I visited a small workshop that makes teaching equipment to order, in ones and twos, for schools and hobbyists. They want a desktop hobby robot arm with a gripper, for lessons in mechanisms and programming. They expect to sell 50 a year.

**Work**
- Practice pieces are 15 mm cubes. The steel one sets the payload: 30 g with the arm stretched out level.
- It must also take pieces from 5 to 25 mm wide.
- It picks cubes off the table that it stands on, and grips at least 220 mm from the middle of its base.
- It turns through at least 160 degrees.

**Classroom**
- It is used indoors, dry, at 10 to 30 °C.
- The store has bays 420 mm deep, 270 mm wide and 210 mm high, and the arm goes in whole. Pupils carry it, so 1.5 kg at most.
- The course treats mechanisms as well as code, so the working parts and boards should be open to view.
- Pupils program it from a laptop, by USB or wireless.

**Power and safety**
- It runs a 90-minute double lesson away from the mains.
- The schools stock 18650 cells with button tops (18.4 x 65 mm). Cells are changed without tools, and one put in backwards must make no contact. They also charge in place from USB-C.
- One switch, out of the arm's way, cuts all drives.

**Money and upkeep**
- The selling price is about 350 euros, so material, bought parts and labour should stay under 200 euros. The workshop won't pay for tooling that 50 a year can't carry.
- Whatever wears out must be available from an ordinary hobby supplier.

How it is made, and by whom, is open.

## Design

**1. What the arm has to hold**

The steady load to design for is the arm level with 30 g in the gripper. I allow 20 g for the upper arm and 85 g for forearm and gripper, centred 202 mm from the shoulder. With the piece 262.5 mm out, the moment is 9.81 x (0.02 x 0.047 + 0.085 x 0.202 + 0.03 x 0.2625) = 0.25 N m at the shoulder. The same sum about the elbow gives 0.14 N m.

**2. Where the elbow's drive sits**

A servo at the elbow is the simple answer. It adds 55 g at 93.5 mm, so the shoulder would hold about 0.3 N m. But it hides the motion in a case, and the course wants mechanisms in view. I put both arm servos in a box on the turntable, one above the other, and drive the elbow by a 30 mm crank, a 93.35 mm rod and a 30.5 mm lever on the forearm.

This has a price. In the level pose the rod acts 23.7 mm from the elbow, so it pulls 0.14 / 0.0237 = 5.9 N. That pull passes 51 mm from the shoulder axis and adds 0.30 N m.

| Axis | Needed | Servo, rated / stalled |
|---|---|---|
| Shoulder | 0.25 + 0.30 = 0.55 N m | 1.0 / 2.0 N m |
| Crank | 5.9 N x 24 mm = 0.14 N m | 0.54 / 1.08 N m |
| Base | inertia only, about 0.007 kg m² | 0.54 / 1.08 N m |
| Gripper | 0.3 N a pad at a friction of 0.5, so 0.02 N m | 0.11 / 0.22 N m |

I rate each servo at half its stall torque. An ordinary one at the shoulder would have to hold 0.55 N m all lesson, more than its 0.54, and get hot. A 2 N m servo in the same case works at just over a quarter of its stall torque, so only that one is dearer. All four are hobby types, which serves both upkeep and cost.

**3. Links that pass each other**

From the box outwards lie upper arm, forearm, rod and crank bar, 1 mm apart. The crank's hub stands 30 mm out, so its bar runs 66 mm from the base axis and can dip past the edge of the 60 mm radius disc.

The forearm measures 107 mm from elbow to gripper. At 92 mm the arm would grip only about 204 mm out on the table, 16 mm short, and the storage bay has room for the longer one.

Upper arm and forearm are 16 x 10 mm printed PLA. The elbow needs more than a plain hole: 0.1 mm of play over 10 mm would be 1.7 mm at the fingertips, 173 mm away. It runs on two flanged 6 x 10 x 3 ball bearings, on a brass pin knurled into the forearm. The rod's pivots are 4.9 mm brass sleeves in reamed eyes; 5.9 N over 4.9 x 7 mm is 0.17 MPa.

**4. A turntable that spares its servo**

Hanging the turret on the servo's spline is cheapest, but all tipping then goes through a 6 mm shaft. A 50 x 65 x 7 ring bearing carries weight and tipping instead, and leaves room for leads inside it. The bearing alone locates the turret: the base servo has 0.6 mm of play all round and is screwed down only after the hub has centred it. The servo stands upright in the pedestal, its case 0.4 mm above the plate, and so sets the pedestal's height.

**5. Parallel pads on a 15 mm cube**

The finger roots are gears, ten teeth of module 1.5 on axes 15.2 mm apart, so one micro servo drives both. Each rubber pad's face points at its finger's axis. The faces are therefore parallel when 15.2 mm apart, as a cube needs. At 30 degrees open they are 35 mm apart at their inner ends; shut, they almost touch. At the rated torque each pad presses with 0.055 / 0.033 = 1.7 N.

**6. A hollow base**

A solid ABS plate of 240 x 240 x 13.4 mm weighs 0.81 kg, over half the allowance. I pocket it from below to a 2 mm skin with 3 mm ribs, and the leads run in the pockets. A 240 mm print would fill a common printer's bed and tends to lift at the corners, so the plate is milled from sheet. Controller, servo board and regulator stand open on top.

**7. Cells, stop and supply**

- Two cells give 2.5 Ah, a mean of 1.7 A over 90 minutes. Four, two in parallel and two in series, give 7.4 V and 5 Ah, or 3.3 A.
- The cradle lifts off after two thumb screws and the cells slide out at its front. A rear wall passes only the button, so a reversed cell stops 0.9 mm short of the contact line, and a sill holds the leaf back.
- The servos stalled together draw 3 x 2.5 + 0.65 = 8.2 A, within the 10 A of regulator, switch and protection board.
- The controller has its own 5 V supply, so a sagging servo rail doesn't reset it.
- The rocker stands on the rear right corner, outside the arm's sweep, and cuts the pack's supply to servos and controller.

**8. Leads through moving joints**

Three extension leads drop through an 8.5 x 17 mm way in disc and hub, with a loose bow below for 180 degrees of turn. The gripper's lead lies in slits in both arms, with loops at elbow and shoulder.

**Making, at 50 a year**

A 3,000 euro mould would add 60 euros to each arm in its first year, so nothing is moulded.

- Printed PLA: pedestal, retainer, disc, box, links, gripper with the ledge on its lid, cradle, tray, board seat, straps, posts and switch pod. Bearing seats and pivot eyes are bored or reamed afterwards.
- Printed PETG: hub and clamp ring, beside the warm base servo. The hub's journal is turned.
- Milled ABS: plate.
- Laser-cut: bottom cover, back cover and gripper lid from clear PETG sheet, as a print would be cloudy; pads from 2 mm hobby rubber sheet.
- Turned brass: three sleeves, elbow pin, spacer.
- Phosphor bronze, cut and bent: eight cell contacts.
- FR4: cell board and servo board.
- Bought: servos with horns, bearings, ESP32 board with USB and wireless, regulator, charger, protection board, rocker, cells, connectors, screws.

**Assembly**

1. Set inserts, dowels and stop pins; glue the servo's ledge to the gripper lid; centre every servo.
2. Screw the pedestal to the plate. Fit the cell board from below, then charger, boards and switch.
3. Stand the base servo in loose. Add the hub with horn and bearing, then tighten the servo. Add retainer and disc.
4. Screw on the box, then fit extension leads and both servos.
5. Pass the gripper's plug through the empty mortise and lay its lead in the slit before the forearm goes in. Fit the gripper servo and fingers.
6. Join the arms at the elbow and put them on the shoulder spline. Add crank and rod.
7. Plug in, close the covers, fit feet and cells, and store the zero offsets.

For service, both arm servos come out at the box's front once the links are off; their plugs are behind the back cover.

**Check**

- 30 g, level: met on torque, 0.55 of 1.0 N m. Other poses and servo heating are to be tested; PLA softens near 60 °C, so the back cover is vented.
- Indoors, dry, 10 to 30 °C: not shown at the warm end. In a 30 °C room the servos may heat the PLA by less than 30 degrees; if they heat it more, box, pedestal, gripper housing and the ledge on its lid must be PETG too.
- Reach 220 mm: met with the arm level, 270 mm. On the table it isn't shown: the drawn sizes give about 221 mm, and a degree lower at the shoulder takes off about 9 mm. It is to be measured on the first arm, and if it falls short, the links need new lengths. On the drawn sizes the elbow is then 94.8 mm forward of the base axis and the forearm slopes 51.2 degrees, so the pads grip 94.8 + 169 x cos 51.2 + 18.1 x sin 51.2 = 215 mm forward and 53.5 mm to the side.
- Cubes off the table: met on drawn sizes, not yet with play. With the shoulder 9.2 degrees down and the crank 26 up, the tips and the gripper's housing are about 6 mm above the table. The forearm is then at its steepest, so the crank alone can only lift them; with the shoulder 11 down and the crank 44 up they would be about as low, but a crank turned back to 24 would drive the tips 11 mm into the table. A degree at the shoulder moves the tips about 10 mm, so 0.6 degrees uses up the gap, and the effect of its servo's play is to be tested. If the play is more, crank, rod and lever need new lengths before release.
- Pieces of 5 to 25 mm: met for opening. One that is only 5 mm high lies below tips that stop 6 mm up, so a lower pose has to be worked out for it, then tested. Grip on the steel cube is to be tested.
- Turn 160 degrees: met with the arm raised, 180. Missed at table height, where the cells and a plate corner bar about 32 and 26 degrees. Is lifting the arm over them enough for the buyer?
- Storage bay: met, 389 x 240 x 185 mm with the arm level, and less once it has sunk.
- Mass 1.5 kg: estimated at about 1.3 kg with the leads, to be weighed.
- 90 minutes: to be tested against the 3.3 A mean.
- Cells: tool-free change met; the reversed cell is to be tried on the first set.
- USB-C charging in place, and programming by USB or wireless: met.
- Parts in view: met for links, fingers, controller, servo board and arm servos, and from below for cell board and charger; missed for ring bearing, base servo and protection board, which are hidden, and in part for the gripper servo, which shows only its end. Bottom cover, back cover and gripper lid are clear, as opaque ones would hide cell board, charger and gripper servo too. Would the buyer accept loose samples of what stays hidden?
- Stop: met, but there are no brakes, so the arm sinks when power goes. Normally it must be parked first; in danger the rocker is pressed at once, and the 0.02 + 0.085 + 0.03 = 0.135 kg that sinks is too light to hurt a hand under it. What the open links, 1 mm apart, can do to a finger between them has to be worked out, and a guard added if they can injure it.
- Hobby spares: met for servos, bearings, cells and pads, which are cut from hobby rubber sheet; missed for brass sleeves and geared fingers, which come from the workshop. Bought flanged bearings must replace the sleeves; their size, the walls left round them and the spacers that keep the screws from squeezing their balls have to be worked out. Would print files for the fingers satisfy the buyer?
- 200 euros: not costed. Printed pieces, hobby servos and one strong servo serve it.

Other trade-offs: there is no wrist, so the gripper tilts with the forearm. Shoulder and crank share one loop, so the controller must bar some pairs of angles. The loop also lets the pads down to the table only about 218 to 228 mm out, so cubes must lie in that ring. Are those 10 mm enough for the buyer's lessons? Wherever the shoulder is more than 9.2 degrees down, the controller must lift it before it turns the crank back.

**Next**

The model below doesn't have the bearings that must replace the sleeves.

1. Rework the pivots for them; release waits for this.
2. Get the buyer's four answers; release waits for them too.
3. Cost and weigh the result, and do the sums and tests still open above, before release.

design.py (build123d, millimetres) builds the pieces and their assembly, and ends with product, the parts list, where each made piece names the folder of its shop programs. Its other words: bodies: what moves as one, the first standing still; joins: how the copies of a body hold; joints: a tree, each at 0 in the pose drawn; flexible: thin and springy; loops: pins that close a linkage; couples: gears, screws, belts and cables; cables: drawn only; order: each copy with the way it comes from, and how far; show: about six seconds of the product at work; yearly: how many are made in a year; spec: the ratings, loads, sizes and flows of such a product; drives: what moves each axis; tools: tool points with their payload. Part 1 of 3:

FILE: design.py
"""Desktop servo arm: turntable, shoulder, crank-driven elbow and a geared two-finger gripper."""
from collections import namedtuple
from math import acos, atan2, cos, degrees, hypot, radians, sin, tan

from build123d import *


# ---- Fits and fastening holes
PLAY = 0.2  # between printed faces that push together
LEAD_IN, LAYER, SPAN = 0.4, 0.2, 11.6
M3_CLEAR, M3_HEAD_ROOM = 3.4, 6.2
INSERT_D, INSERT_L, PIVOT_INSERT_L, INSERT_HOLE, INSERT_BLIND = 4, 4, 5.7, 6, 5  # M3 heat-set inserts
LARGE_PILOT, LARGE_CLEAR = 2.3, 3.4  # 2.9 tapping screws
SMALL_PILOT, HUB_PILOT, SMALL_CLEAR = 1.7, 1.9, 2.6  # 2.2 tapping screws; the hub's PETG takes a wider pilot
DOWEL_D, DOWEL_SEAT, DOWEL_CLEAR, DOWEL_L, DOWEL_SUNK = 3, 2.97, 3.4, 8, 5  # ISO 2338 pins in reamed seats
MODULE_THREAD, UNIT_HOLE = 2, 2.4  # M2, tapped in the plate, and the screw holes of bought units

# ---- Plate: as wide as the printer's bed, so milled from black sheet
PLATE, PLATE_TOP, PLATE_H, PLATE_CORNER = 240, 14, 13.4, 1
SKIN, FLOOR, POST_FLOOR, BAY_FLOOR = 2, 4, 5, 6  # pockets keep a thicker floor where screws need it
RIM, RIB, RIB_H, POCKET_R = 2.4, 3, 10, 6
RIB_IN, RIB_OUT, NOTCH_W, WIDE_NOTCH, NOTCH_L, SCREW_LAND = 18, 72, 14, 20, 17, 6
FOOT_AT, FOOT_D, FOOT_H, FOOT_LAND = 111, 10, 3, 105
COVER_T, COVER_GAP, COVER_EDGE = 1, 0.4, 114.5
INSIDE = PLATE / 2 - RIM
COVER, COVER_CORNER = 2 * (INSIDE - COVER_GAP), POCKET_R - COVER_GAP
COVER_SCREWS = [(x, y) for x in (-COVER_EDGE, COVER_EDGE) for y in (-RIB_OUT, RIB_OUT)] + [(RIB_IN, y) for y in (-COVER_EDGE, -RIB_IN, COVER_EDGE)]
FEET = [(x, y) for x in (-FOOT_AT, FOOT_AT) for y in (-FOOT_AT, FOOT_AT)]
WIRE_Z, POWER_Z = 7.6, 5.3  # heights at which flat leads and power wires run inside the plate
DROP_X, DROP_D = -27, 12  # leads come down from the pedestal
RISER_AT, RISER_L, RISER_W, OPENING_R = (49.5, 60.5), 38, 17, 2.5  # and go up to the servo board
BATTERY_LANE, FLAT_LANE, CHARGE_LANE = -41, 38, 54
CLIP_L, CLIP_W, CLIP_BASE, CLIP_WALL, CLIP_ROOM, CLIP_GAP = 10, 13, 1.6, 1, 8.4, 2.8  # lead clips

# ---- Pedestal, bearing and disc
PEDESTAL_D, PEDESTAL_H, PEDESTAL_WALL, PEDESTAL_FLOOR = 90, 51.6, 2.4, 2
RECESS_W, RECESS_DEEP, WINDOW_H = 15, 2.4, 15.4
BOLT_R, BOSS_D, BOSS_H = 38.5, 9, 8
BEARING_ID, BEARING_OD, BEARING_W = 50, 65, 7  # ring bearing 6810
INNER_LAND, OUTER_LAND = 54, 61.6  # shoulders touch one ring only
RETAINER_T, NIP = 2.4, 0.2  # each bearing ring stands proud of its seat by the nip, so that its clamp bears on it
SEAT_Z = PEDESTAL_H - RETAINER_T - BEARING_W
BEARING_Z = PLATE_TOP + SEAT_Z
HUB_POCKET, HUB_BOLT_R, CLAMP_T, CLAMP_BORE, CLAMP_SCREW_R = 3, 16.5, 2.4, 22, 21
HUB_WAY, HUB_WAY_W, HUB_WAY_R = (-19.5, -11), 17, 3.5  # passes the plugs, and the driver for two of the base servo's screws
HUB_LEAD_X, BASE_HORN_TURN = -17.5, 45
# The bearing alone locates the turret. The base servo follows the spline sideways before its screws go in,
# and the horn has no centre screw and stands clear of the spline's end
SERVO_FLOAT, HORN_FLOAT = 0.6, 0.6
ZERO_HOLE, ZERO_HOLE_D = (0, BOLT_R), 3.2  # a 3 mm pin through disc and retainer finds the base's zero
HUB_BOLTS = [(HUB_BOLT_R, 0), (0, HUB_BOLT_R), (0, -HUB_BOLT_R)]
DISC_D, DISC_T, DISC_TOP, DISC_SINK = 120, 7.6, 74, 3.6
DISC_HOLE_D, DISC_HOLE_ANGLE = 12, -58
HOLLOW_R, HOLLOW_DEEP, HOLLOW_BACK, HOLLOW_END, HOLLOW_CHORD, HOLLOW_ANGLE = 42.2, 3, -21.2, 20, 35.3, 10  # in the disc, in front of the box
HUB_H = DISC_TOP - DISC_T - BEARING_Z
HUB_DOWELS = [(HUB_BOLT_R * cos(radians(a)), HUB_BOLT_R * sin(radians(a))) for a in (135, 315)]
CLAMP_SCREWS = [(CLAMP_SCREW_R * cos(radians(a)), CLAMP_SCREW_R * sin(radians(a))) for a in range(0, 360, 120)]
PEDESTAL_BOLTS = [(BOLT_R * cos(radians(a)), BOLT_R * sin(radians(a))) for a in range(45, 360, 90)]
PEDESTAL_DOWELS = [(BOLT_R * cos(radians(a)), BOLT_R * sin(radians(a))) for a in (60, 240)]
DOWEL_BLIND = DOWEL_L - DOWEL_SUNK + 0.3  # the plate's holes are blind, so no pin can drop among the leads

# ---- Standard servo case (MG996R at base and crank, DS3218 at the shoulder): heights from the underside of its tabs
SERVO_L, SERVO_W, SERVO_BELOW, SERVO_ABOVE, SERVO_OFFSET = 40.7, 20, 26.8, 9.5, 10.3
TAB_L, TAB_W, TAB_T, TAB_PITCH, TAB_SPAN, TAB_HOLE, TAB_SLOT = 54.5, 18.5, 2.5, 49.5, 10, 4.2, 2.4
SERVO_BOSS_D, SERVO_BOSS_Z, SPLINE_D, SPLINE_TEETH, SPLINE_Z = 13, 11, 5.9, 25, 15.9
RELIEF_L, RELIEF_W, RELIEF_Z = 2, 5, -23
LEAD_NOTCH_L, LEAD_NOTCH_W = 5, 4.4  # beyond the case's end: room for the lead, folded over its relief, as the servo goes in
TAB_HOLES = [(-SERVO_OFFSET + i * TAB_PITCH / 2, j * TAB_SPAN / 2) for i in (-1, 1) for j in (-1, 1)]
HORN_R, HORN_ROOT, HORN_TIP, HORN_WEB, HORN_T, HORN_FACE = 20.5, 8, 5.6, 15, 2.5, 17.4
HORN_HUB_D, HORN_HUB_Z, HORN_KEY, HORN_SQUARE, HORN_ARM_HOLE = 9, 11.5, 1.4, 10, 8.5
HORN_GROOVE_R, HORN_GROOVE_L, HORN_GROOVE_W, HORN_GROOVE_DEEP = 15, 8, 1.2, 0.5
HORN_CORNERS = [(i * HORN_SQUARE / 2, j * HORN_SQUARE / 2) for i in (-1, 1) for j in (-1, 1)]
HORN_SIDES = [(-HORN_ARM_HOLE, 0), (HORN_ARM_HOLE, 0)]
BASE_SERVO_Z = BEARING_Z + HUB_POCKET - HORN_FACE - HORN_FLOAT

# ---- Servo box
BOX_L, BOX_H, BOX_FRONT, BOX_BACK = 90, 90, -20, 35
BOX_WALL, BOX_FLOOR, BOX_EDGE, TAB_BOSS = 2.4, 3, 1, 8
LUG_L, LUG_H, LUG_Y, LUG_W = 15, 6, 8, 40
LUG_POCKET_X, LUG_POCKET_W, LUG_POCKET_L, LUG_FLOOR, LUG_PITCH = 52, 8, 30, 3, 20
BACK_T, BACK_POST = 2, 7
LEAD_PORT_X, LEAD_PORT_Z, LEAD_PORT_L, LEAD_PORT_H = -28, 132.5, 9, 3.6  # passes the gripper's plug, behind the upper arm
VENT_W, VENT_H, VENT_PITCH, VENTS, VENT_ROWS = 3, 28, 6, 11, (26, 64)  # in the back cover
LUG_BOLTS = [(i * LUG_POCKET_X, LUG_Y + j * LUG_PITCH / 2) for i in (-1, 1) for j in (-1, 1)]
BOX_DOWELS = [(-30, 20), (30, 20)]
BACK_SCREWS = [(i * (BOX_L / 2 - BOX_WALL - BACK_POST / 2), z) for i in (-1, 1) for z in (BOX_FLOOR + BACK_POST / 2, BOX_H - BOX_WALL - BACK_POST / 2)]

# ---- Five-bar linkage; each link is drawn with its inner face on z = 0
SHAFT_X, SHOULDER_Z, CRANK_Z = -2.5, 147, 102
UPPER_ARM, CRANK, LEVER, LEVER_ANGLE = 93.5, 30, 30.5, 76
ARM_H, ARM_T, ARM_ROOT, ARM_TIP, ARM_CORNER = 16, 10, 9, 7.5, 1.6
LEVER_W, FOREARM, FOREARM_HEEL = 11, 107, 8
ROD_W, ROD_T, ROD_END = 10, 7, 7
CRANK_H, CRANK_T, CRANK_HUB_W, CRANK_TIP = 12, 7, 22, 8
CRANK_POCKET_W, CRANK_POCKET_L, CRANK_BACK, CRANK_POCKET_FLOOR = 12, 12.6, 3.4, 2.6
LINK_GAP, END_PLAY, PIVOT_BOSS_D = 1, 0.4, 8
SLIT_W, SLIT_DEEP, SLIT_PORT, FORE_SLIT_START, SEAM_Z, SEAM_END = 2.4, 4, 10, 43, 6.2, 54.5
LAY_W, LAY_DEEP, LAY_FROM, LAY_TO = 1.4, 4.4, 27.5, 79.5  # the gripper's lead is pressed into the upper arm's inner face
SLIT_LEVEL = ARM_H / 2 - SLIT_DEEP + SLIT_W / 2
PIVOT_D, SLEEVE_D, SLEEVE_BORE, SLEEVE_FLANGE_D, SLEEVE_FLANGE_T = 5, 4.9, 3.2, 7, 1
SLEEVE_L, SLEEVE_EDGE = ROD_T + END_PLAY, 0.3
# The elbow runs on two flanged ball bearings MF106ZZ, their inner rings clamped on a pin that is knurled into the forearm
ELBOW_ID, ELBOW_OD, ELBOW_W, ELBOW_FLANGE_D, ELBOW_FLANGE_T, ELBOW_SEAT = 6, 10, 3, 11.2, 0.6, 9.98
SPIGOT_D, SPIGOT_L, SPIGOT_SEAT, COLLAR_D, JOURNAL_D, PIN_THREAD_L, PIN_CORE_D, PIN_CORE_L = 8, 8, 7.94, 7, 5.99, 10, 2.5, 13
POINT_D, POINT_DEEP = 6.2, 0.9  # the pin's seat is reamed to 5/16 inch; its floor is dished for the drill's point
SPACER_D, SPACER_BORE = 7.7, 6.1
SPACER_L = ARM_T - 2 * (ELBOW_W - ELBOW_FLANGE_T) + PLAY  # one flange stands off the arm, so that the screw squeezes no ball
COLLAR_L, ELBOW_STACK = LINK_GAP - ELBOW_FLANGE_T, SPACER_L + 2 * ELBOW_W
PIN_END = COLLAR_L + ELBOW_STACK - PLAY
ELBOW_X = SHAFT_X - UPPER_ARM
LEVER_TIP = (LEVER * cos(radians(LEVER_ANGLE)), LEVER * sin(radians(LEVER_ANGLE)))
LEVER_X, LEVER_Z, PIN_X = ELBOW_X + LEVER_TIP[0], SHOULDER_Z + LEVER_TIP[1], SHAFT_X - CRANK
ROD, ROD_ANGLE = hypot(LEVER_X - PIN_X, LEVER_Z - CRANK_Z), degrees(atan2(LEVER_Z - CRANK_Z, LEVER_X - PIN_X))
UPPER_Y = BOX_FRONT - HORN_FACE + HORN_KEY
FORE_Y = UPPER_Y - ARM_T - LINK_GAP
ROD_Y = FORE_Y - ARM_T - LINK_GAP
CRANK_STEP = UPPER_Y - ROD_Y + ROD_T + LINK_GAP

# ---- Gripper: measured from midway between the finger axes, at the forearm's height
GRIP_FRONT, GRIP_REAR, GRIP_W, GRIP_LOW, GRIP_TOP, GRIP_Y = -8.5, 28.5, 41, -22.6, 23.4, -53.5
GRIP_X = ELBOW_X - FOREARM - GRIP_REAR
MOUTH_REAR, MOUTH_W, MOUTH_FLOOR, LID_T = 17.5, 34.6, 6.6, 4
TENON_L, TENON_SCREWS, TENON_SCREW_Z = 16, (4, 12), -2
DECK_END, DECK_T, WELL_W = -2.2, 2.4, 4
LID_SCREWS, PLUG_WAY = [(23, 18), (14, -18)], 9
LID_VENTS, LID_VENT_W, LID_VENT_Z = (-4, 0, 4, 8), 2, (-19, -11)
MODULE, TEETH, PRESSURE_ANGLE, GEAR_CENTRES, BACKLASH = 1.5, 10, 20, 15.2, 0.1
FINGER_L, FINGER_W, FINGER_T, FINGER_GAP, FINGER_Z = 37.5, 5.8, 7, 5.6, 14.6
FINGER_SINK, IDLER_SINK = 3.6, 3
PAD_L, PAD_T, PAD_REACH, PAD_TILT = 9, 2, 37.6, 10  # each rubber tip's face points at its finger's axis: the two are parallel 15.2 apart
FINGER_MIDDLE = GEAR_CENTRES / 2 - FINGER_GAP / 2 - FINGER_W / 2
POST_TOP = FINGER_Z - IDLER_SINK - END_PLAY

# ---- Micro servo (MG90S class)
MICRO_L, MICRO_W, MICRO_BELOW, MICRO_ABOVE, MICRO_OFFSET = 22.8, 12.2, 18.5, 6.5, 5.4
MICRO_TAB_L, MICRO_PITCH, MICRO_PILOT, MICRO_BOSS_D, MICRO_BOSS_Z = 32, 28, 7.6, 11.6, 9.9
MICRO_SPLINE_D, MICRO_TEETH, MICRO_SPLINE_Z, MICRO_LEAD_Z = 4.8, 21, 14, -15.5
MICRO_HORN_D, MICRO_HORN_T, MICRO_HORN_FACE, MICRO_HORN_R = 7, 1.5, 15.5, 12
MICRO_HORN_HOLE = (-MICRO_HORN_R, -FINGER_MIDDLE)
MICRO_Z = FINGER_Z - MICRO_HORN_FACE
MICRO_HOLES = [-MICRO_OFFSET - MICRO_PITCH / 2, -MICRO_OFFSET + MICRO_PITCH / 2]

# ---- Cradle for four 18650 cells, all with their buttons to the rear. It lifts off its contacts; the cells then slide out at the front
CELL_D, CELL_L, CELL_Z, CELL_BAY, CELL_MOUTH, BUTTON_D, BUTTON_H = 18.4, 65, 11.6, 18.8, 14.8, 6.6, 1.2
CELL_PITCH = 19.7  # 19 would leave walls of less than two beads
CRADLE_X, CRADLE_Y, CRADLE_W, CRADLE_L, CRADLE_H = -66, -78.4, 79.8, 80, 18
CELLS = [(i - 1.5) * CELL_PITCH for i in range(4)]
CRADLE_EARS, EAR_T, THUMB_D, THUMB_H, THUMB_L = [(-25, 48.5), (48.5, 6.4)], 3.6, 12, 2.5, 8  # for thumb screws DIN 653
# The rear wall stops the cell's shoulder and passes only its button; a sill keeps the leaf from a cell that lies the wrong way
WALL_Y, WALL_H, SILL_Y, SILL_H = 31.6, 15, 32.7, 7.6
LEAF_WAY_W, LEAF_WAY = 7.8, (31, 37)
SIGN_Y, SIGN_L, SIGN_W, SIGN_FLOOR = 22, 6, 1.2, 1.6  # plus and minus, sunk in each groove
STOP_X, STOP_GAP, STOP_L, STOP_SUNK = -7, 0.4, 16, 5.6  # a pin in the plate locates the cradle and stops each cell's base
STOPS = [(x + STOP_X, -CELL_L / 2 - STOP_GAP - DOWEL_D / 2) for x in CELLS]
THERMISTOR_AT, THERMISTOR_D, THERMISTOR_L, THERMISTOR_WAY, THERMISTOR_LEGS = (CELLS[1], -14), 3, 5, 4, [(-1, 0), (1, 0)]

# ---- Cell board under the cradle, with a contact at each end of each cell, a fuse to each cell and the protection board
CELL_BOARD, CELL_BOARD_SCREWS = 72, [(i * CELL_PITCH, j * 31) for i in (-1, 1) for j in (-1, 1)]
CONTACT_T, CONTACT_W, CONTACT_R, CONTACT_LEAN, CONTACT_FLARE, CONTACT_TIP, CONTACT_KNEE = 0.6, 7, 1.2, 8, 40, 5, 7
TAIL_W, TAIL_L, TAIL_HOLE, TAIL_HOLE_Y = 1.6, 2.6, 2.5, -0.9
_lean = radians(CONTACT_LEAN)
CONTACT_LEG = (CELL_Z + BAY_FLOOR - CONTACT_T - CONTACT_R - (2 * CONTACT_R + CONTACT_T) * sin(_lean)) / cos(_lean)
CONTACT_REACH = CONTACT_KNEE + (2 * CONTACT_R + CONTACT_T) * cos(_lean) - CONTACT_LEG * sin(_lean) - CONTACT_R - CONTACT_T
CONTACT_Y, SLOT_Y, SLOT_W, SLOT_L = CELL_L / 2 - CONTACT_REACH, 30.5, 8, 13
CONTACTS = [(x, j) for j in (-1, 1) for x in CELLS]
GUARD_X, GUARD_L, GUARD_W, MODULE_T, CELL_WELL = -3, 48, 18, 1.2, 22
GUARD_PINS, GUARD_PIN_D, GUARD_HOLE = [(-21, -5), (-21, 5), (21, 5), (21, -5)], 1.2, 1.5  # cells' minus, middle and plus; the pack's minus
SENSE_PINS, SENSE_PIN_D, SENSE_HOLE = [(-8, -7), (-5.5, -7)], 0.5, 0.8
PACK_PADS, PACK_HOLE = [(23, -5), (27.5, 5)], 1.8  # minus and plus of the pack's lead

# ---- Keyed plugs and shrouded headers: JR for servos, JST XH for signals, JST VH for 10 A; heights from the board
Series = namedtuple("Series", "pitch pin hole ends width floor shroud top")
JR = Series(pitch=2.54, pin=0.64, hole=1, ends=2.8, width=2.6, floor=2.5, shroud=9, top=16.5)
XH = Series(pitch=2.5, pin=0.64, hole=1, ends=3.3, width=4.1, floor=2, shroud=7, top=9.8)
VH = Series(pitch=3.96, pin=1.14, hole=1.7, ends=3.9, width=8, floor=3.2, shroud=9.7, top=16.5)
VH_PEG, VH_PEG_HOLE = (-1.5, 3.4), 1.4  # from pin 1; a VH header goes into the board one way only
JR_SOCKET = JR._replace(floor=7.5, shroud=18, top=21.5)  # on the end of an extension lead
SHROUD, PLUG_PLAY, KEY_W, CONTACT_GRIP = 0.8, 0.1, 1.2, 0.04
SOCKET_X, SOCKET_Y, SOCKET_HEIGHTS = BOX_L / 2 - BOX_WALL - JR.width / 2 - SHROUD, -8, (140, 121, 102)  # shoulder, crank, gripper

# ---- Regulator, servo board and controller on the plate
REG_X, REG_Y, REG_L, REG_W, REG_H = -82, 76, 50, 24.6, 6.4
REG_WAY_AT, REG_WAY_W, REG_WAY_L = (-64, 75), 12, 19  # passes its lead and plug
SEAT_T, TRAY_WALL, TRAY_LIP = 0.8, 1.6, 1
STRAP_L, STRAP_H, STRAP_FOOT, STRAP_NOSE, STRAP_WAIST, STRAP_PITCH = 58, 11, 9, 5, 1.4, 48
REG_STRAP_W, BOARD_STRAP_W, BOARD_STRAP_X = 13, 10.4, -33
BOARD_X, BOARD_Y, BOARD_L, BOARD_W, BOARD_T, BOARD_Z = 23, 90, 100, 37, 1.6, 4.4  # all to the right of its strap
BOARD_PIN_D, BOARD_PIN_H, BOARD_NOTCH, BOARD_POST, BOARD_REST, BOARD_RAIL, BOARD_HOLE = 2.8, 7.2, 1.7, 6, 4, 1.6, 2.5
BOARD_SCREWS = [(43, -14.5), (43, 14.5)]
BOARD_PINS = [(-BOARD_L / 2, -BOARD_W / 2), (-BOARD_L / 2, BOARD_W / 2)]
# Each header's series, pins, middle and turn; no two but the servos' take the same plug
Header = namedtuple("Header", "series pins x y turn")
SERVO_HEADERS = [Header(JR, 3, -7, (i - 1.5) * 7.5, 0) for i in range(4)]
SIGNAL_HEADER, CHARGER_HEADER = Header(XH, 7, -22.5, 0, 90), Header(XH, 2, 30.3, -13, 0)
REG_HEADER, SWITCH_HEADER, PACK_HEADER = Header(VH, 4, 23, 5.8, 0), Header(VH, 3, 40, 5.8, 0), Header(VH, 2, 42, -5.8, 0)
HEADERS = [*SERVO_HEADERS, SIGNAL_HEADER, CHARGER_HEADER, REG_HEADER, SWITCH_HEADER, PACK_HEADER]
ESP_X, ESP_Y, ESP_L, ESP_W, ESP_T, ESP_INSET = 69, -71, 49.5, 24, 1.6, 2.75
POST_SIDE, POST_H = 6.5, 7
ESP_HEADER, ESP_WAY_L, ESP_WAY_W = SIGNAL_HEADER._replace(x=7, y=9, turn=0), 21, 8  # under the controller
ESP_HOLES = [(i * (ESP_L / 2 - ESP_INSET), j * (ESP_W / 2 - ESP_INSET)) for i in (-1, 1) for j in (-1, 1)]

# ---- Charger inside the plate, its socket flush with the rear edge
CHARGER_X, CHARGER_L, CHARGER_W, CHARGER_PITCH, CHARGER_HOLE_Y = 35, 20, 20, 13, -6
CHARGER_Y = INSIDE - PLAY - CHARGER_L / 2
USB_W, USB_H, USB_L, USB_NOTCH = 9, 3.2, 7.4, 14  # USB-C socket; its plug's overmould is 12.35 x 6.5
CHARGER_SCREWS = [(CHARGER_X + i * CHARGER_PITCH / 2, CHARGER_Y + CHARGER_HOLE_Y) for i in (-1, 1)]

# ---- Stop: a KCD1 rocker on a pod, on the corner that the arm never sweeps
POD_X, POD_Y, POD_W, POD_L, POD_H, POD_WALL, POD_ROOM, POD_WINDOW = 92, 95, 20, 36, 22, 1.6, 21.6, (16, 10)
POD_SCREWS = [(0, -14), (0, 14)]
ROCKER_W, ROCKER_L, ROCKER_DEEP, ROCKER_BEZEL, ROCKER_BARB, ROCKER_TABS, ROCKER_TAB_Z = 12.7, 19, 11, (15, 21, 2), 0.6, (-3.5, 3.5), -17
STRAP_SCREWS = [(x, y + j * STRAP_PITCH / 2) for x, y in ((REG_X, REG_Y), (BOARD_X + BOARD_STRAP_X, BOARD_Y)) for j in (-1, 1)]


def shifted(points, x, y):
    return [(u + x, v + y) for u, v in points]


def pocket(column, row, left=-INSIDE, right=INSIDE, front=-INSIDE, rear=INSIDE):
    """Middle, length, width and floor of the plate's pocket between the ribs, or of a well in it; the first one is the battery bay."""
    ribs = [-INSIDE - RIB / 2, -RIB_OUT, -RIB_IN, RIB_IN, RIB_OUT, INSIDE + RIB / 2]
    span = 2 if (column, row) == (0, 0) else 1
    x0, x1 = max(ribs[column] + RIB / 2, left), min(ribs[column + span] - RIB / 2, right)
    y0, y1 = max(ribs[row] + RIB / 2, front), min(ribs[row + span] - RIB / 2, rear)
    if row in (0, 4):
        x0, x1 = max(x0, -FOOT_LAND), min(x1, FOOT_LAND)
    floor = max([SKIN] + [thickness for thickness, screws in FLOORS.items() for x, y in screws if x0 < x < x1 and y0 < y < y1])
    return (x0 + x1) / 2, (y0 + y1) / 2, x1 - x0, y1 - y0, floor


# ---- What the plate is pocketed and drilled for
POST_SCREWS, BAY_SCREWS = shifted(ESP_HOLES, ESP_X, ESP_Y), shifted(CELL_BOARD_SCREWS, CRADLE_X, CRADLE_Y)
SEAT_SCREWS, FOOT_SCREWS = shifted(BOARD_SCREWS, BOARD_X, BOARD_Y), STRAP_SCREWS + shifted(POD_SCREWS, POD_X, POD_Y)
PLATE_INSERTS, PLATE_STOPS = shifted(CRADLE_EARS, CRADLE_X, CRADLE_Y), shifted(STOPS, CRADLE_X, CRADLE_Y)
PLATE_PILOTS, PLATE_LARGE = POST_SCREWS + SEAT_SCREWS + BAY_SCREWS, PEDESTAL_BOLTS + FOOT_SCREWS + shifted([THERMISTOR_AT], CRADLE_X, CRADLE_Y)
PLATE_SINKS = PEDESTAL_BOLTS[2:]  # heads sunk in a thicker floor than their fellows'
COVER_PILOT, BOLT_LAND = 6.5, PEDESTAL_BOLTS[0][0] + SCREW_LAND
FLOORS = {FLOOR: PEDESTAL_BOLTS + CHARGER_SCREWS, POST_FLOOR: POST_SCREWS, BAY_FLOOR: BAY_SCREWS}
POCKETS = [pocket(column, row) for row in range(5) for column in range(5) if (column, row) not in ((0, 1), (1, 0), (1, 1))]
POST_FRONT, POST_REAR = POST_SCREWS[0][1] - SCREW_LAND, POST_SCREWS[1][1] + SCREW_LAND
WELLS = [pocket(0, 0, right=PLATE_INSERTS[1][0] - POCKET_R, front=CRADLE_Y - CELL_WELL, rear=CRADLE_Y + CELL_WELL),
         pocket(1, 3, right=-BOLT_LAND), pocket(3, 3, left=BOLT_LAND), pocket(3, 1, left=BOLT_LAND, front=POST_REAR),
         pocket(4, 1, front=POST_REAR), pocket(3, 0, rear=POST_FRONT), pocket(4, 0, rear=POST_FRONT)]
NOTCHES = [*[(x, j * RIB_IN, NOTCH_W, NOTCH_L, POST_FLOOR) for x in (BATTERY_LANE, FLAT_LANE) for j in (-1, 1)], (CHARGE_LANE, RIB_OUT, NOTCH_W, NOTCH_L, POST_FLOOR),
           *[(i * RIB_IN, y, NOTCH_L + POCKET_R, WIDE_NOTCH, FLOOR) for i in (-1, 1) for y in (0, RISER_AT[1])]]
OPENINGS = [*[(CRADLE_X + x, CRADLE_Y + j * SLOT_Y, SLOT_W, SLOT_L) for x, j in CONTACTS], (*RISER_AT, RISER_L, RISER_W),
            (*REG_WAY_AT, REG_WAY_W, REG_WAY_L), (ESP_X + ESP_HEADER.x, ESP_Y + ESP_HEADER.y, ESP_WAY_L, ESP_WAY_W)]

CUT = Mode.SUBTRACT
UP, DOWN, FRONT, BACK = (0, 0, 1), (0, 0, -1), (0, -1, 0), (0, 1, 0)
STANDING = (Align.CENTER, Align.CENTER, Align.MIN)


# ---- Features, added to the piece that is being built

def block(x0, x1, y0, y1, z0, z1, mode=Mode.ADD):
    with Locations((min(x0, x1), min(y0, y1), min(z0, z1))):
        Box(abs(x1 - x0), abs(y1 - y0), abs(z1 - z0), align=Align.MIN, mode=mode)


def blocks(points, length, width, z0, z1, mode=Mode.ADD):
    with Locations(*[(x, y, min(z0, z1)) for x, y in points]):
        Box(length, width, abs(z1 - z0), align=STANDING, mode=mode)


def bosses(points, d, z0, z1, mode=Mode.ADD):
    with Locations(*[(x, y, min(z0, z1)) for x, y in points]):
        Cylinder(d / 2, abs(z1 - z0), align=STANDING, mode=mode)


def holes(points, d, z0, z1, lead_in=0):
    """Holes along z from their mouth at z0 to z1."""
    bosses(points, d, z0, z1, CUT)
    if lead_in:
        with Locations(*[Plane((x, y, z0), z_dir=UP if z1 > z0 else DOWN).location for x, y in points]):
            Cone(d / 2 + lead_in, d / 2, lead_in, align=STANDING, mode=CUT)


def tunnel(plane, u0, u1, z0, z1, start, end):
    """An opening along the plane's normal, its upper corners sloped so that the printer bridges SPAN at most."""
    corner = (u1 - u0 - SPAN) / 2
    with BuildSketch(plane.offset(start)) as section:
        Polygon((u0, z0), (u1, z0), (u1, z1 - corner), (u1 - corner, z1), (u0 + corner, z1), (u0, z1 - corner), align=None)
    extrude(section.sketch, amount=end - start, mode=CUT)


def bridged(point, d, span, z, way):
    """Two stepped layers over a hole in a ceiling, so that the printer bridges wall to wall."""
    blocks([point], span, d, z, z + way * LAYER, CUT)
    blocks([point], d, d, z, z + 2 * way * LAYER, CUT)


def side_holes(points, d, y0, y1):
    """Holes along y, at points (x, z)."""
    with Locations(*[Location((x, (y0 + y1) / 2, z), (90, 0, 0)) for x, z in points]):
        Cylinder(d / 2, abs(y1 - y0), mode=CUT)


def turned(profile):
    """A section about z, from its (radius, z) corners."""
    with BuildSketch(Plane.XZ) as section:
        with BuildLine():
            Polyline(*profile, close=True)
        make_face()
    return section.sketch


def raised(sketch, z0, z1, mode=Mode.ADD):
    extrude(sketch.moved(Location((0, 0, z0))), amount=z1 - z0, dir=UP, mode=mode)


def rounded(x0, x1, width, corner, y=0):
    with BuildSketch() as bar:
        with Locations(((x0 + x1) / 2, y)):
            RectangleRounded(x1 - x0, width, corner)
    return bar.sketch


def spline(d, teeth):
    with BuildSketch() as star:
        Polygon(*[Vector(d / 2 - 0.25 * (i % 2), 0).rotate(Axis.Z, 180 * i / teeth) for i in range(2 * teeth)], align=None)
    return star.sketch


def horn_outline(play=0, turn=0):
    """The cross horn, or with play the pocket that it is keyed in."""
    with BuildSketch() as cross:
        RectangleRounded(HORN_WEB + 2 * play, HORN_WEB + 2 * play, 2, rotation=turn)
        tip, neck, root = HORN_R - HORN_TIP / 2, HORN_TIP / 2 + play, HORN_ROOT / 2 + play
        with PolarLocations(0, 4, start_angle=turn):
            Polygon((0, -root), (tip, -neck), (tip, neck), (0, root), align=None)
        with PolarLocations(tip, 4, start_angle=turn):
            Circle(neck)
    return cross.sketch


def hub_way(z0, z1, end=HUB_WAY[1], lead_in=0):
    """The leads' way through the turntable, from its mouth at z0 to z1."""
    way = rounded(HUB_WAY[0], end, HUB_WAY_W, HUB_WAY_R)
    raised(way, min(z0, z1), max(z0, z1), CUT)
    if lead_in:
        mouth = rounded(HUB_WAY[0] - lead_in, end + lead_in, HUB_WAY_W + 2 * lead_in, HUB_WAY_R + lead_in)
        loft([mouth.moved(Location((0, 0, z0))), way.moved(Location((0, 0, z0 + (lead_in if z1 > z0 else -lead_in))))], mode=CUT)


def pins_of(header):
    """Where a header's pins stand, from its first."""
    along = Vector(header.series.pitch, 0).rotate(Axis.Z, header.turn)
    return [(header.x + along.X * (i - (header.pins - 1) / 2), header.y + along.Y * (i - (header.pins - 1) / 2)) for i in range(header.pins)]


def pivot_bore(point, thickness):
    """The eye that turns on a sleeve; in thick links the sleeve's flange and screw are sunk."""
    sunk = thickness - ROD_T
    if sunk:
        holes([point], SLEEVE_FLANGE_D + 2 * PLAY, 0, sunk)
    holes([point], PIVOT_D, sunk, thickness, lead_in=SLEEVE_EDGE)


def pivot_boss(point, z, face):
    """The spacing boss, with the insert that a sleeve is clamped against."""
    top = z - LINK_GAP + END_PLAY
    bosses([point], PIVOT_BOSS_D, top, z)
    holes([point], INSERT_D, top, top + PIVOT_INSERT_L + 0.5)
    holes([point], SLEEVE_BORE, top, face)


# ---- Base

def make_plate():
    with BuildPart() as plate:
        raised(rounded(-PLATE / 2, PLATE / 2, PLATE, PLATE_CORNER), -PLATE_H, 0)
        chamfer(plate.edges().group_by(Axis.Z)[-1], LEAD_IN)
        # Rebate for the cover, pockets, and notches for the leads
        raised(rounded(-INSIDE, INSIDE, 2 * INSIDE, POCKET_R), -PLATE_H, -RIB_H, CUT)
        for thickness in (BAY_FLOOR, POST_FLOOR, FLOOR, SKIN):
            with BuildSketch(Plane.XY.offset(-RIB_H)):
                for x, y, length, width, floor in POCKETS + WELLS + NOTCHES:
                    if floor == thickness:
                        with Locations((x, y)):
                            RectangleRounded(length, width, POCKET_R)
            extrude(amount=RIB_H - thickness, mode=CUT)
        # Screw, insert and dowel holes
        holes(COVER_SCREWS, SMALL_PILOT, -RIB_H, COVER_PILOT - RIB_H)
        holes(PLATE_PILOTS, SMALL_PILOT, 0, -BAY_FLOOR)
        holes(CHARGER_SCREWS, MODULE_THREAD, 0, -FLOOR)
        holes(PLATE_LARGE, M3_CLEAR, 0, -FLOOR)
        holes(PLATE_SINKS, M3_HEAD_ROOM, -FLOOR, -BAY_FLOOR)
        holes(PLATE_INSERTS, INSERT_D, 0, -INSERT_BLIND)
        holes(PEDESTAL_DOWELS, DOWEL_CLEAR, 0, -DOWEL_BLIND, lead_in=LEAD_IN)
        holes(PLATE_STOPS, DOWEL_SEAT, 0, -BAY_FLOOR, lead_in=LEAD_IN)
        # Ways for contacts, leads and plugs
        with BuildSketch():
            for x, y, length, width in OPENINGS:
                with Locations((x, y)):
                    RectangleRounded(length, width, OPENING_R)
        extrude(amount=-RIB_H, mode=CUT)
        holes([(DROP_X, 0)], DROP_D, 0, -FLOOR, lead_in=LEAD_IN)
        blocks([(CHARGER_X, PLATE / 2)], USB_NOTCH, 2 * RIM, -PLATE_H, -FLOOR, CUT)
    return plate.part


def make_bottom_cover():
    with BuildPart() as cover:
        with BuildSketch():
            RectangleRounded(COVER, COVER, COVER_CORNER)
            with Locations(*COVER_SCREWS):
                Circle(SMALL_CLEAR / 2, mode=CUT)
        extrude(amount=COVER_T)
    return cover.part


def make_pedestal():
    outer, inner, land, seat = PEDESTAL_D / 2, PEDESTAL_D / 2 - PEDESTAL_WALL, OUTER_LAND / 2, BEARING_OD / 2
    ledge, top, corbel = BASE_SERVO_Z - PLATE_TOP, SEAT_Z + BEARING_W - NIP, SEAT_Z - 2
    near, far = SERVO_OFFSET - SERVO_L / 2 - SERVO_FLOAT, SERVO_OFFSET + SERVO_L / 2 + SERVO_FLOAT
    half = SERVO_W / 2 + SERVO_FLOAT
    with BuildPart() as pedestal:
        revolve(turned([(0, 0), (outer, 0), (outer, PEDESTAL_H), (inner, PEDESTAL_H), (inner, top), (seat + LEAD_IN, top), (seat, top - LEAD_IN),
                        (seat, SEAT_Z), (land, SEAT_Z), (land, corbel), (inner, corbel - inner + land), (inner, PEDESTAL_FLOOR), (0, PEDESTAL_FLOOR)]), Axis.Z)
        bosses(PEDESTAL_BOLTS + PEDESTAL_DOWELS, BOSS_D, 0, BOSS_H)
        with Locations(*[Location((x, y, 0), degrees(atan2(y, x))) for x, y in PEDESTAL_BOLTS + PEDESTAL_DOWELS]):
            Box(BOSS_D / 2, BOSS_D, BOSS_H, align=(Align.MIN, Align.CENTER, Align.MIN))
        # Two ledges for the servo's tabs, and room to lower it between them
        block(near - TAB_BOSS, near, -half, half, 0, ledge)
        block(far, inner + 0.4, -half, half, 0, ledge)
        block(near, far, -half, half, 0, ledge, CUT)
        block(0, SERVO_OFFSET + TAB_L / 2 + 1, -half, half, ledge, PEDESTAL_H, CUT)
        blocks([(near, 0)], 2 * RELIEF_L, RELIEF_W + 2 * SERVO_FLOAT, 0, ledge, CUT)
        blocks([(near, 0)], 2 * LEAD_NOTCH_L, LEAD_NOTCH_W, 0, ledge, CUT)
        block(near - TAB_BOSS, near, -LEAD_NOTCH_W / 2, LEAD_NOTCH_W / 2, PEDESTAL_FLOOR, BOSS_H + 4, CUT)
        holes([(-x, y) for x, y in TAB_HOLES], LARGE_PILOT, ledge, ledge - TAB_BOSS)
        # Upright recess with a window at its foot
        block(-inner - 1, -inner + PEDESTAL_WALL, -half, half, 0, corbel)
        block(-outer, -outer + RECESS_DEEP, -RECESS_W / 2, RECESS_W / 2, 0, PEDESTAL_H, CUT)
        block(-outer, -inner + 1, -RECESS_W / 2, RECESS_W / 2, top, PEDESTAL_H, CUT)
        tunnel(Plane.YZ, -RECESS_W / 2, RECESS_W / 2, 0, WINDOW_H, -outer, PEDESTAL_WALL - inner)  # sloped corners
        holes([(DROP_X, 0)], DROP_D, 0, PEDESTAL_FLOOR)
        holes(PEDESTAL_BOLTS, INSERT_D, 0, INSERT_HOLE)
        holes(PEDESTAL_BOLTS, INSERT_D, top, top - INSERT_HOLE - 0.6)
        holes(PEDESTAL_DOWELS, DOWEL_SEAT, 0, DOWEL_SUNK, lead_in=LEAD_IN)
    return pedestal.part


def make_retainer():
    with BuildPart() as ring:
        Cylinder(PEDESTAL_D / 2 - PEDESTAL_WALL - PLAY, RETAINER_T, align=STANDING)
        holes([(0, 0)], OUTER_LAND, 0, RETAINER_T)
        holes([ZERO_HOLE], ZERO_HOLE_D, 0, RETAINER_T)
        with Locations(*[(x, y, RETAINER_T) for x, y in PEDESTAL_BOLTS]):
            CounterSinkHole(M3_CLEAR / 2, 6.72 / 2, counter_sink_angle=90)
    return ring.part


def make_hub():
    journal, land = BEARING_ID / 2, INNER_LAND / 2
    with BuildPart() as hub:
        revolve(turned([(0, NIP), (journal - LEAD_IN, NIP), (journal, NIP + LEAD_IN), (journal, BEARING_W), (land, BEARING_W), (land, HUB_H), (0, HUB_H)]), Axis.Z)
        raised(horn_outline(PLAY, BASE_HORN_TURN), 0, HUB_POCKET, CUT)
        with PolarLocations(hypot(*HORN_CORNERS[0]), 4):
            Cylinder(HUB_PILOT / 2, HUB_H, align=STANDING, mode=CUT)
        holes([(0, 0)], M3_HEAD_ROOM, HUB_H, 0, lead_in=LEAD_IN)
        holes(HUB_BOLTS, INSERT_D, HUB_H, HUB_H - INSERT_BLIND)
        holes(HUB_DOWELS, DOWEL_SEAT, HUB_H, HUB_H - DOWEL_SUNK, lead_in=LEAD_IN)
        holes(CLAMP_SCREWS, HUB_PILOT, 0, 7.8)
        hub_way(0, HUB_H)
        hub_way(0, HUB_POCKET, end=0)
    return hub.part


def make_clamp_ring():
    with BuildPart() as ring:
        Cylinder(INNER_LAND / 2, CLAMP_T, align=STANDING)
        holes([(0, 0)], CLAMP_BORE, 0, CLAMP_T)
        hub_way(0, CLAMP_T, end=0, lead_in=2 * LEAD_IN)
        holes(CLAMP_SCREWS, SMALL_CLEAR, 0, CLAMP_T)
    return ring.part


def make_disc():
    with BuildPart() as disc:
        bosses([(0, 0)], DISC_D, -DISC_T, 0)
        chamfer(disc.edges().filter_by(GeomType.CIRCLE), 2 * LEAD_IN)
        with PolarLocations(BOLT_R, 1, start_angle=DISC_HOLE_ANGLE):
            Hole(DISC_HOLE_D / 2)
        with BuildSketch():
            Circle(HOLLOW_R)
            with Locations((HOLLOW_END, HOLLOW_BACK)):
                Rectangle(DISC_D, DISC_D, align=(Align.MAX, Align.MAX), mode=Mode.INTERSECT)
            with PolarLocations(HOLLOW_CHORD, 1, start_angle=HOLLOW_ANGLE - 90):
                Rectangle(DISC_D, DISC_D, align=(Align.MIN, Align.CENTER), mode=CUT)
        extrude(amount=-HOLLOW_DEEP, mode=CUT)
        # Fastening holes and the leads' way, under the box
        with Locations(*HUB_BOLTS):
            CounterBoreHole(M3_CLEAR / 2, M3_HEAD_ROOM / 2, DISC_SINK)
        holes(HUB_DOWELS, DOWEL_CLEAR, -DISC_T, 0, lead_in=LEAD_IN)
        holes(LUG_BOLTS, INSERT_D, 0, -INSERT_HOLE)
        holes(BOX_DOWELS, DOWEL_SEAT, 0, -DOWEL_SUNK, lead_in=LEAD_IN)
        holes([ZERO_HOLE], ZERO_HOLE_D, 0, -DISC_T)
        hub_way(-DISC_T, 0)
    return disc.part


def make_cradle():
    with BuildPart() as cradle:
        with BuildSketch(Plane.XZ):
            Rectangle(CRADLE_W, CRADLE_H, align=(Align.CENTER, Align.MIN))
            with Locations(*[(x, CELL_Z) for x in CELLS]):
                Circle(CELL_BAY / 2, mode=CUT)
                Rectangle(CELL_MOUTH, CRADLE_H, align=(Align.CENTER, Align.MIN), mode=CUT)
        extrude(amount=CRADLE_L / 2, both=True)
        # Ears for the thumb screws, and the rear wall
        with BuildSketch():
            (rear_x, rear_y), (side_x, side_y) = CRADLE_EARS
            with Locations(*CRADLE_EARS):
                Circle(THUMB_D / 2)
            with Locations((rear_x, rear_y)):
                Rectangle(THUMB_D, rear_y - CRADLE_L / 2, align=(Align.CENTER, Align.MAX))
            with Locations((side_x, side_y)):
                Rectangle(side_x - CRADLE_W / 2, THUMB_D, align=(Align.MAX, Align.CENTER))
        extrude(amount=EAR_T)
        holes(CRADLE_EARS, M3_CLEAR, 0, EAR_T)
        block(-CRADLE_W / 2, CRADLE_W / 2, WALL_Y, CRADLE_L / 2, 0, WALL_H)
        for x in CELLS:
            left, right = x - LEAF_WAY_W / 2, x + LEAF_WAY_W / 2
            block(left, right, WALL_Y, SILL_Y, SILL_H, WALL_H, CUT)
            block(left, right, SILL_Y, LEAF_WAY[1], 0, WALL_H, CUT)
            block(left, right, -LEAF_WAY[0], -LEAF_WAY[1], 0, CELL_Z, CUT)
        # Polarity signs, and holes for the stop pins and the thermistor
        blocks([(x, j * SIGN_Y) for x, j in CONTACTS], SIGN_L, SIGN_W, SIGN_FLOOR, CELL_Z, CUT)
        blocks([(x, SIGN_Y) for x in CELLS], SIGN_W, SIGN_L, SIGN_FLOOR, CELL_Z, CUT)
        holes(STOPS, DOWEL_CLEAR, 0, CELL_Z, lead_in=LEAD_IN)
        holes([THERMISTOR_AT], THERMISTOR_WAY, 0, CELL_Z, lead_in=LEAD_IN)
    return cradle.part


def make_cell_contact():
    """A leaf on a foot that is soldered flat to the cell board, with a tail through it."""
    bend = CONTACT_R + CONTACT_T / 2
    with BuildPart() as contact:
        with BuildSketch(Plane.YZ):
            with BuildLine():
                run = Line((0, CONTACT_T / 2), (CONTACT_KNEE, CONTACT_T / 2))
                knee = JernArc(run @ 1, run % 1, bend, 90 + CONTACT_LEAN)
                leg = PolarLine(knee @ 1, CONTACT_LEG, direction=knee % 1)
                crown = JernArc(leg @ 1, leg % 1, bend, -CONTACT_FLARE)
                PolarLine(crown @ 1, CONTACT_TIP, direction=crown % 1)
            trace(line_width=CONTACT_T)
        extrude(amount=CONTACT_W / 2, both=True)
        with BuildSketch(Plane.YZ):
            with BuildLine():
                heel = JernArc((0, CONTACT_T / 2), (-1, 0), bend, 90)
                Line(heel @ 1, (-bend, -TAIL_L))
            trace(line_width=CONTACT_T)
        extrude(amount=TAIL_W / 2, both=True)
    return contact.part


def make_cell_board():
    with BuildPart() as board:
        Box(CELL_BOARD, CELL_BOARD, BOARD_T, align=STANDING)
        holes(CELL_BOARD_SCREWS, BOARD_HOLE, 0, BOARD_T)
        holes([(x, j * (CONTACT_Y + TAIL_HOLE_Y)) for x, j in CONTACTS], TAIL_HOLE, 0, BOARD_T)
        holes(shifted(GUARD_PINS, GUARD_X, 0), GUARD_HOLE, 0, BOARD_T)
        holes(shifted(SENSE_PINS, GUARD_X, 0) + shifted(THERMISTOR_LEGS, *THERMISTOR_AT), SENSE_HOLE, 0, BOARD_T)
        holes(PACK_PADS, PACK_HOLE, 0, BOARD_T)
    return board.part


def make_switch_pod():
    with BuildPart() as pod:
        raised(rounded(-POD_W / 2, POD_W / 2, POD_L, 2), 0, POD_H)
        chamfer(pod.edges().group_by(Axis.Z)[-1], LEAD_IN)
        blocks([(0, 0)], POD_W - 2 * POD_WALL, POD_ROOM, 0, POD_H - POD_WALL, CUT)
        blocks([(0, 0)], ROCKER_W + PLAY, ROCKER_L + PLAY, 0, POD_H, CUT)
        blocks([(-POD_W / 2, 0)], 2 * POD_WALL, POD_WINDOW[0], 0, POD_WINDOW[1], CUT)
        holes(POD_SCREWS, LARGE_PILOT, 0, TAB_BOSS + 1)
    return pod.part


def strap(width, held):
    """A bridge that clamps a module whose top is at the height held."""
    with BuildPart() as bridge:
        with BuildSketch(Plane.YZ) as side:
            with Locations((0, SEAT_T)):
                Rectangle(STRAP_L, STRAP_H - SEAT_T, align=(Align.CENTER, Align.MIN))
            fillet(side.vertices().group_by(Axis.Y)[-1].sort_by(Axis.X)[0], STRAP_NOSE)
            with Locations((-STRAP_L / 2, STRAP_H - STRAP_NOSE - STRAP_WAIST)):
                RegularPolygon(STRAP_WAIST, 4, mode=CUT)
            Rectangle(STRAP_L - 2 * STRAP_FOOT, held, align=(Align.CENTER, Align.MIN), mode=CUT)
        extrude(amount=width / 2, both=True)
        holes([(0, j * STRAP_PITCH / 2) for j in (-1, 1)], LARGE_PILOT, SEAT_T, STRAP_H - 2.6)
    return bridge.part


def make_regulator_strap():
    return strap(REG_STRAP_W, SEAT_T + REG_H)


def make_board_strap():
    return strap(BOARD_STRAP_W, BOARD_Z + BOARD_T)


def make_regulator_tray():
    length, width = REG_L + 2 * PLAY, REG_W + 2 * PLAY
    with BuildPart() as tray:
        blocks([(0, 0)], REG_L, width + 2 * TRAY_WALL, 0, SEAT_T + REG_H - PLAY)
        blocks([(0, 0)], length + 2 * TRAY_LIP, width, 0, SEAT_T + TRAY_LIP)
        blocks([(0, 0)], length, width, SEAT_T, SEAT_T + REG_H, CUT)
        blocks([(0, 0)], REG_STRAP_W, STRAP_L, 0, SEAT_T)
        holes([(0, j * STRAP_PITCH / 2) for j in (-1, 1)], LARGE_CLEAR, 0, SEAT_T)
        blocks(shifted([REG_WAY_AT], -REG_X, -REG_Y), REG_WAY_W, REG_WAY_L, 0, SEAT_T, CUT)
    return tray.part

def make_board_seat():
    with BuildPart() as seat:
        blocks([(0, 0)], BOARD_L, BOARD_W, 0, SEAT_T)
        blocks([(BOARD_STRAP_X, 0)], BOARD_STRAP_W, STRAP_L, 0, SEAT_T)
        blocks([(BOARD_STRAP_X, 0)], BOARD_STRAP_W, BOARD_W, 0, BOARD_Z)
        bosses(BOARD_SCREWS, BOARD_POST, 0, BOARD_Z)
        for j in (-1, 1):  # rails that take the push of the plugs
            block(BOARD_STRAP_X, BOARD_L / 2, j * (BOARD_W / 2 - BOARD_RAIL), j * BOARD_W / 2, 0, BOARD_Z)
        blocks([((BOARD_REST - BOARD_L) / 2, j * (BOARD_W - BOARD_REST) / 2) for j in (-1, 1)], BOARD_REST, BOARD_REST, 0, BOARD_Z)  # brace the pins
        bosses(BOARD_PINS, BOARD_PIN_D, 0, BOARD_PIN_H)
        chamfer(seat.edges().group_by(Axis.Z)[-1], LEAD_IN)
        holes(BOARD_SCREWS, SMALL_CLEAR, BOARD_Z, 0)
        holes([(BOARD_STRAP_X, j * STRAP_PITCH / 2) for j in (-1, 1)], LARGE_CLEAR, 0, SEAT_T)
    return seat.part


def make_servo_board():
    with BuildPart() as board:
        with BuildSketch():
            Rectangle(BOARD_L, BOARD_W)
            with Locations(*BOARD_PINS):
                Circle(BOARD_NOTCH, mode=CUT)
        extrude(amount=BOARD_T)
        holes(BOARD_SCREWS, BOARD_HOLE, 0, BOARD_T)
        for header in HEADERS:
            holes(pins_of(header), header.series.hole, 0, BOARD_T)
        holes([shifted([VH_PEG], *pins_of(header)[0])[0] for header in HEADERS if header.series == VH], VH_PEG_HOLE, 0, BOARD_T)
    return board.part


def make_controller_post():
    with BuildPart() as post:
        Box(POST_SIDE, POST_SIDE, POST_H, align=STANDING)
        chamfer(post.edges().filter_by(Axis.Z), LEAD_IN)
        holes([(0, 0)], SMALL_CLEAR, POST_H, 0, lead_in=LEAD_IN)
    return post.part


# ---- Turret and links

def make_servo_box():
    side, back = BOX_L / 2 - BOX_WALL, BOX_BACK - BACK_T
    middle, heights = SHAFT_X - SERVO_OFFSET, (CRANK_Z - DISC_TOP, SHOULDER_Z - DISC_TOP)
    with BuildPart() as box:
        block(-BOX_L / 2, BOX_L / 2, BOX_FRONT, BOX_BACK, 0, BOX_H)
        fillet(box.edges().filter_by(Axis.Y).group_by(Axis.Z)[-1], BOX_EDGE)
        chamfer(box.faces().sort_by(Axis.Y)[0].edges(), LEAD_IN)
        raised(rounded(-BOX_L / 2 - LUG_L, BOX_L / 2 + LUG_L, LUG_W, BOX_EDGE, LUG_Y), 0, LUG_H)
        blocks([(i * LUG_POCKET_X, LUG_Y) for i in (-1, 1)], LUG_POCKET_W, LUG_POCKET_L, LUG_FLOOR, LUG_H, CUT)
        block(-side, side, BOX_FRONT + BOX_WALL, BOX_BACK, BOX_FLOOR, BOX_H - BOX_WALL, CUT)
        for x, z in BACK_SCREWS:
            block(x - BACK_POST / 2, x + BACK_POST / 2, BOX_FRONT + BOX_WALL, back, z - BACK_POST / 2, z + BACK_POST / 2)
        side_holes(BACK_SCREWS, LARGE_PILOT, back, back - TAB_BOSS - 1)
        # A framed window for each servo, notched for its lead
        for z in heights:
            blocks([(middle, BOX_FRONT + TAB_BOSS / 2)], TAB_L + 2, TAB_BOSS, z - SERVO_W / 2 - 2, z + SERVO_W / 2 + 2)
            blocks([(middle, BOX_FRONT)], SERVO_L + 2 * PLAY, 2 * TAB_BOSS, z - SERVO_W / 2 - PLAY, z + SERVO_W / 2 + PLAY, CUT)
            for deep, wide in ((RELIEF_L + PLAY, RELIEF_W + 2 * PLAY), (LEAD_NOTCH_L, LEAD_NOTCH_W)):
                blocks([(middle + SERVO_L / 2, BOX_FRONT)], 2 * deep, 2 * TAB_BOSS, z - wide / 2, z + wide / 2, CUT)
            side_holes(shifted(TAB_HOLES, SHAFT_X, z), LARGE_PILOT, BOX_FRONT, BOX_FRONT + TAB_BOSS)
        with BuildSketch(Plane.XZ.offset(-BOX_FRONT)):
            with Locations((LEAD_PORT_X, LEAD_PORT_Z - DISC_TOP)):
                RectangleRounded(LEAD_PORT_L, LEAD_PORT_H, LEAD_IN)
        extrude(amount=-BOX_WALL, mode=CUT)
        holes(LUG_BOLTS, M3_CLEAR, 0, LUG_FLOOR)
        holes(BOX_DOWELS, DOWEL_CLEAR, 0, BOX_FLOOR, lead_in=LEAD_IN)
        hub_way(BOX_FLOOR, 0, lead_in=2 * LEAD_IN)
    return box.part


def make_back_cover():
    with BuildPart() as cover:
        block(-BOX_L / 2 + BOX_WALL + PLAY, BOX_L / 2 - BOX_WALL - PLAY, -BACK_T, 0, BOX_FLOOR + PLAY, BOX_H - BOX_WALL - PLAY)
        side_holes(BACK_SCREWS, LARGE_CLEAR, -BACK_T, 0)
        with BuildSketch(Plane.XZ):
            with Locations(*[(0, z) for z in VENT_ROWS]), GridLocations(VENT_PITCH, 0, VENTS, 1):
                SlotOverall(VENT_H, VENT_W, rotation=90)
        extrude(amount=BACK_T, mode=CUT)
    return cover.part


def make_upper_arm():
    tip = -UPPER_ARM - ARM_TIP
    with BuildPart() as arm:
        raised(rounded(tip, ARM_ROOT, ARM_H, ARM_CORNER), 0, ARM_T)
        chamfer(arm.faces().sort_by(Axis.Z)[-1].edges(), LEAD_IN)
        # The horn is keyed in; its centre screw lies captive behind the key hole
        raised(horn_outline(PLAY), 0, HORN_KEY, CUT)
        blocks([(0, 0)], HORN_WEB + 2 * PLAY, ARM_H, 0, HORN_KEY, CUT)
        holes(HORN_CORNERS, SMALL_PILOT, 0, ARM_T)
        holes([(0, 0)], M3_HEAD_ROOM, 0, ARM_T - 2.4)
        holes([(0, 0)], M3_CLEAR, 0, ARM_T)
        # Seat for the elbow's bearings, led in from both faces
        for face in (0, ARM_T):
            holes([(-UPPER_ARM, 0)], ELBOW_SEAT, face, ARM_T / 2, lead_in=SLEEVE_EDGE)
        # Groove along the top, and the slit for the gripper's lead
        with BuildSketch(Plane.YZ.offset(-SEAM_END)):
            with Locations((ARM_H / 2, SEAM_Z)):
                RegularPolygon(SLIT_W / 2, 4)
        extrude(amount=tip + SEAM_END, mode=CUT)
        block(-LAY_TO, -LAY_FROM, SLIT_LEVEL - LAY_W / 2, SLIT_LEVEL + LAY_W / 2, 0, LAY_DEEP, CUT)
    return arm.part


def make_crank():
    face = CRANK_STEP + CRANK_T
    with BuildPart() as crank:
        block(-CRANK - CRANK_TIP, CRANK_HUB_W / 2, -CRANK_H / 2, CRANK_H / 2, CRANK_STEP, face)
        blocks([(0, 0)], CRANK_HUB_W, CRANK_H, 0, CRANK_STEP)
        fillet(crank.edges().filter_by(Axis.Y).filter_by(lambda e: (e.center() - Vector(-CRANK_HUB_W / 2, 0, CRANK_STEP)).length < 1), BOX_EDGE)
        chamfer(crank.faces().sort_by(Axis.Z)[-1].edges(), LEAD_IN)
        raised(horn_outline(PLAY), 0, HORN_KEY, CUT)
        holes(HORN_SIDES, SMALL_PILOT, 0, TAB_BOSS + 1)
        # The centre screw is dropped in through the pocket
        block(-CRANK_POCKET_W / 2, CRANK_POCKET_W / 2, CRANK_POCKET_FLOOR - CRANK_H / 2, CRANK_H / 2, CRANK_BACK, CRANK_BACK + CRANK_POCKET_L, CUT)
        block(-CRANK_POCKET_W / 2, CRANK_POCKET_W / 2, CRANK_POCKET_FLOOR - CRANK_H / 2, M3_HEAD_ROOM / 2, 0, CRANK_BACK, CUT)
        holes([(0, 0)], M3_CLEAR, 0, face)  # key hole, so that a straight driver reaches the centre screw
        pivot_boss((-CRANK, 0), CRANK_STEP, face)
    return crank.part


def make_rod():
    with BuildPart() as rod:
        raised(rounded(-ROD_END, ROD + ROD_END, ROD_W, 2), 0, ROD_T)
        chamfer(rod.faces().sort_by(Axis.Z)[-1].edges(), LEAD_IN)
        pivot_bore((0, 0), ROD_T)
        pivot_boss((ROD, 0), 0, ROD_T)
    return rod.part
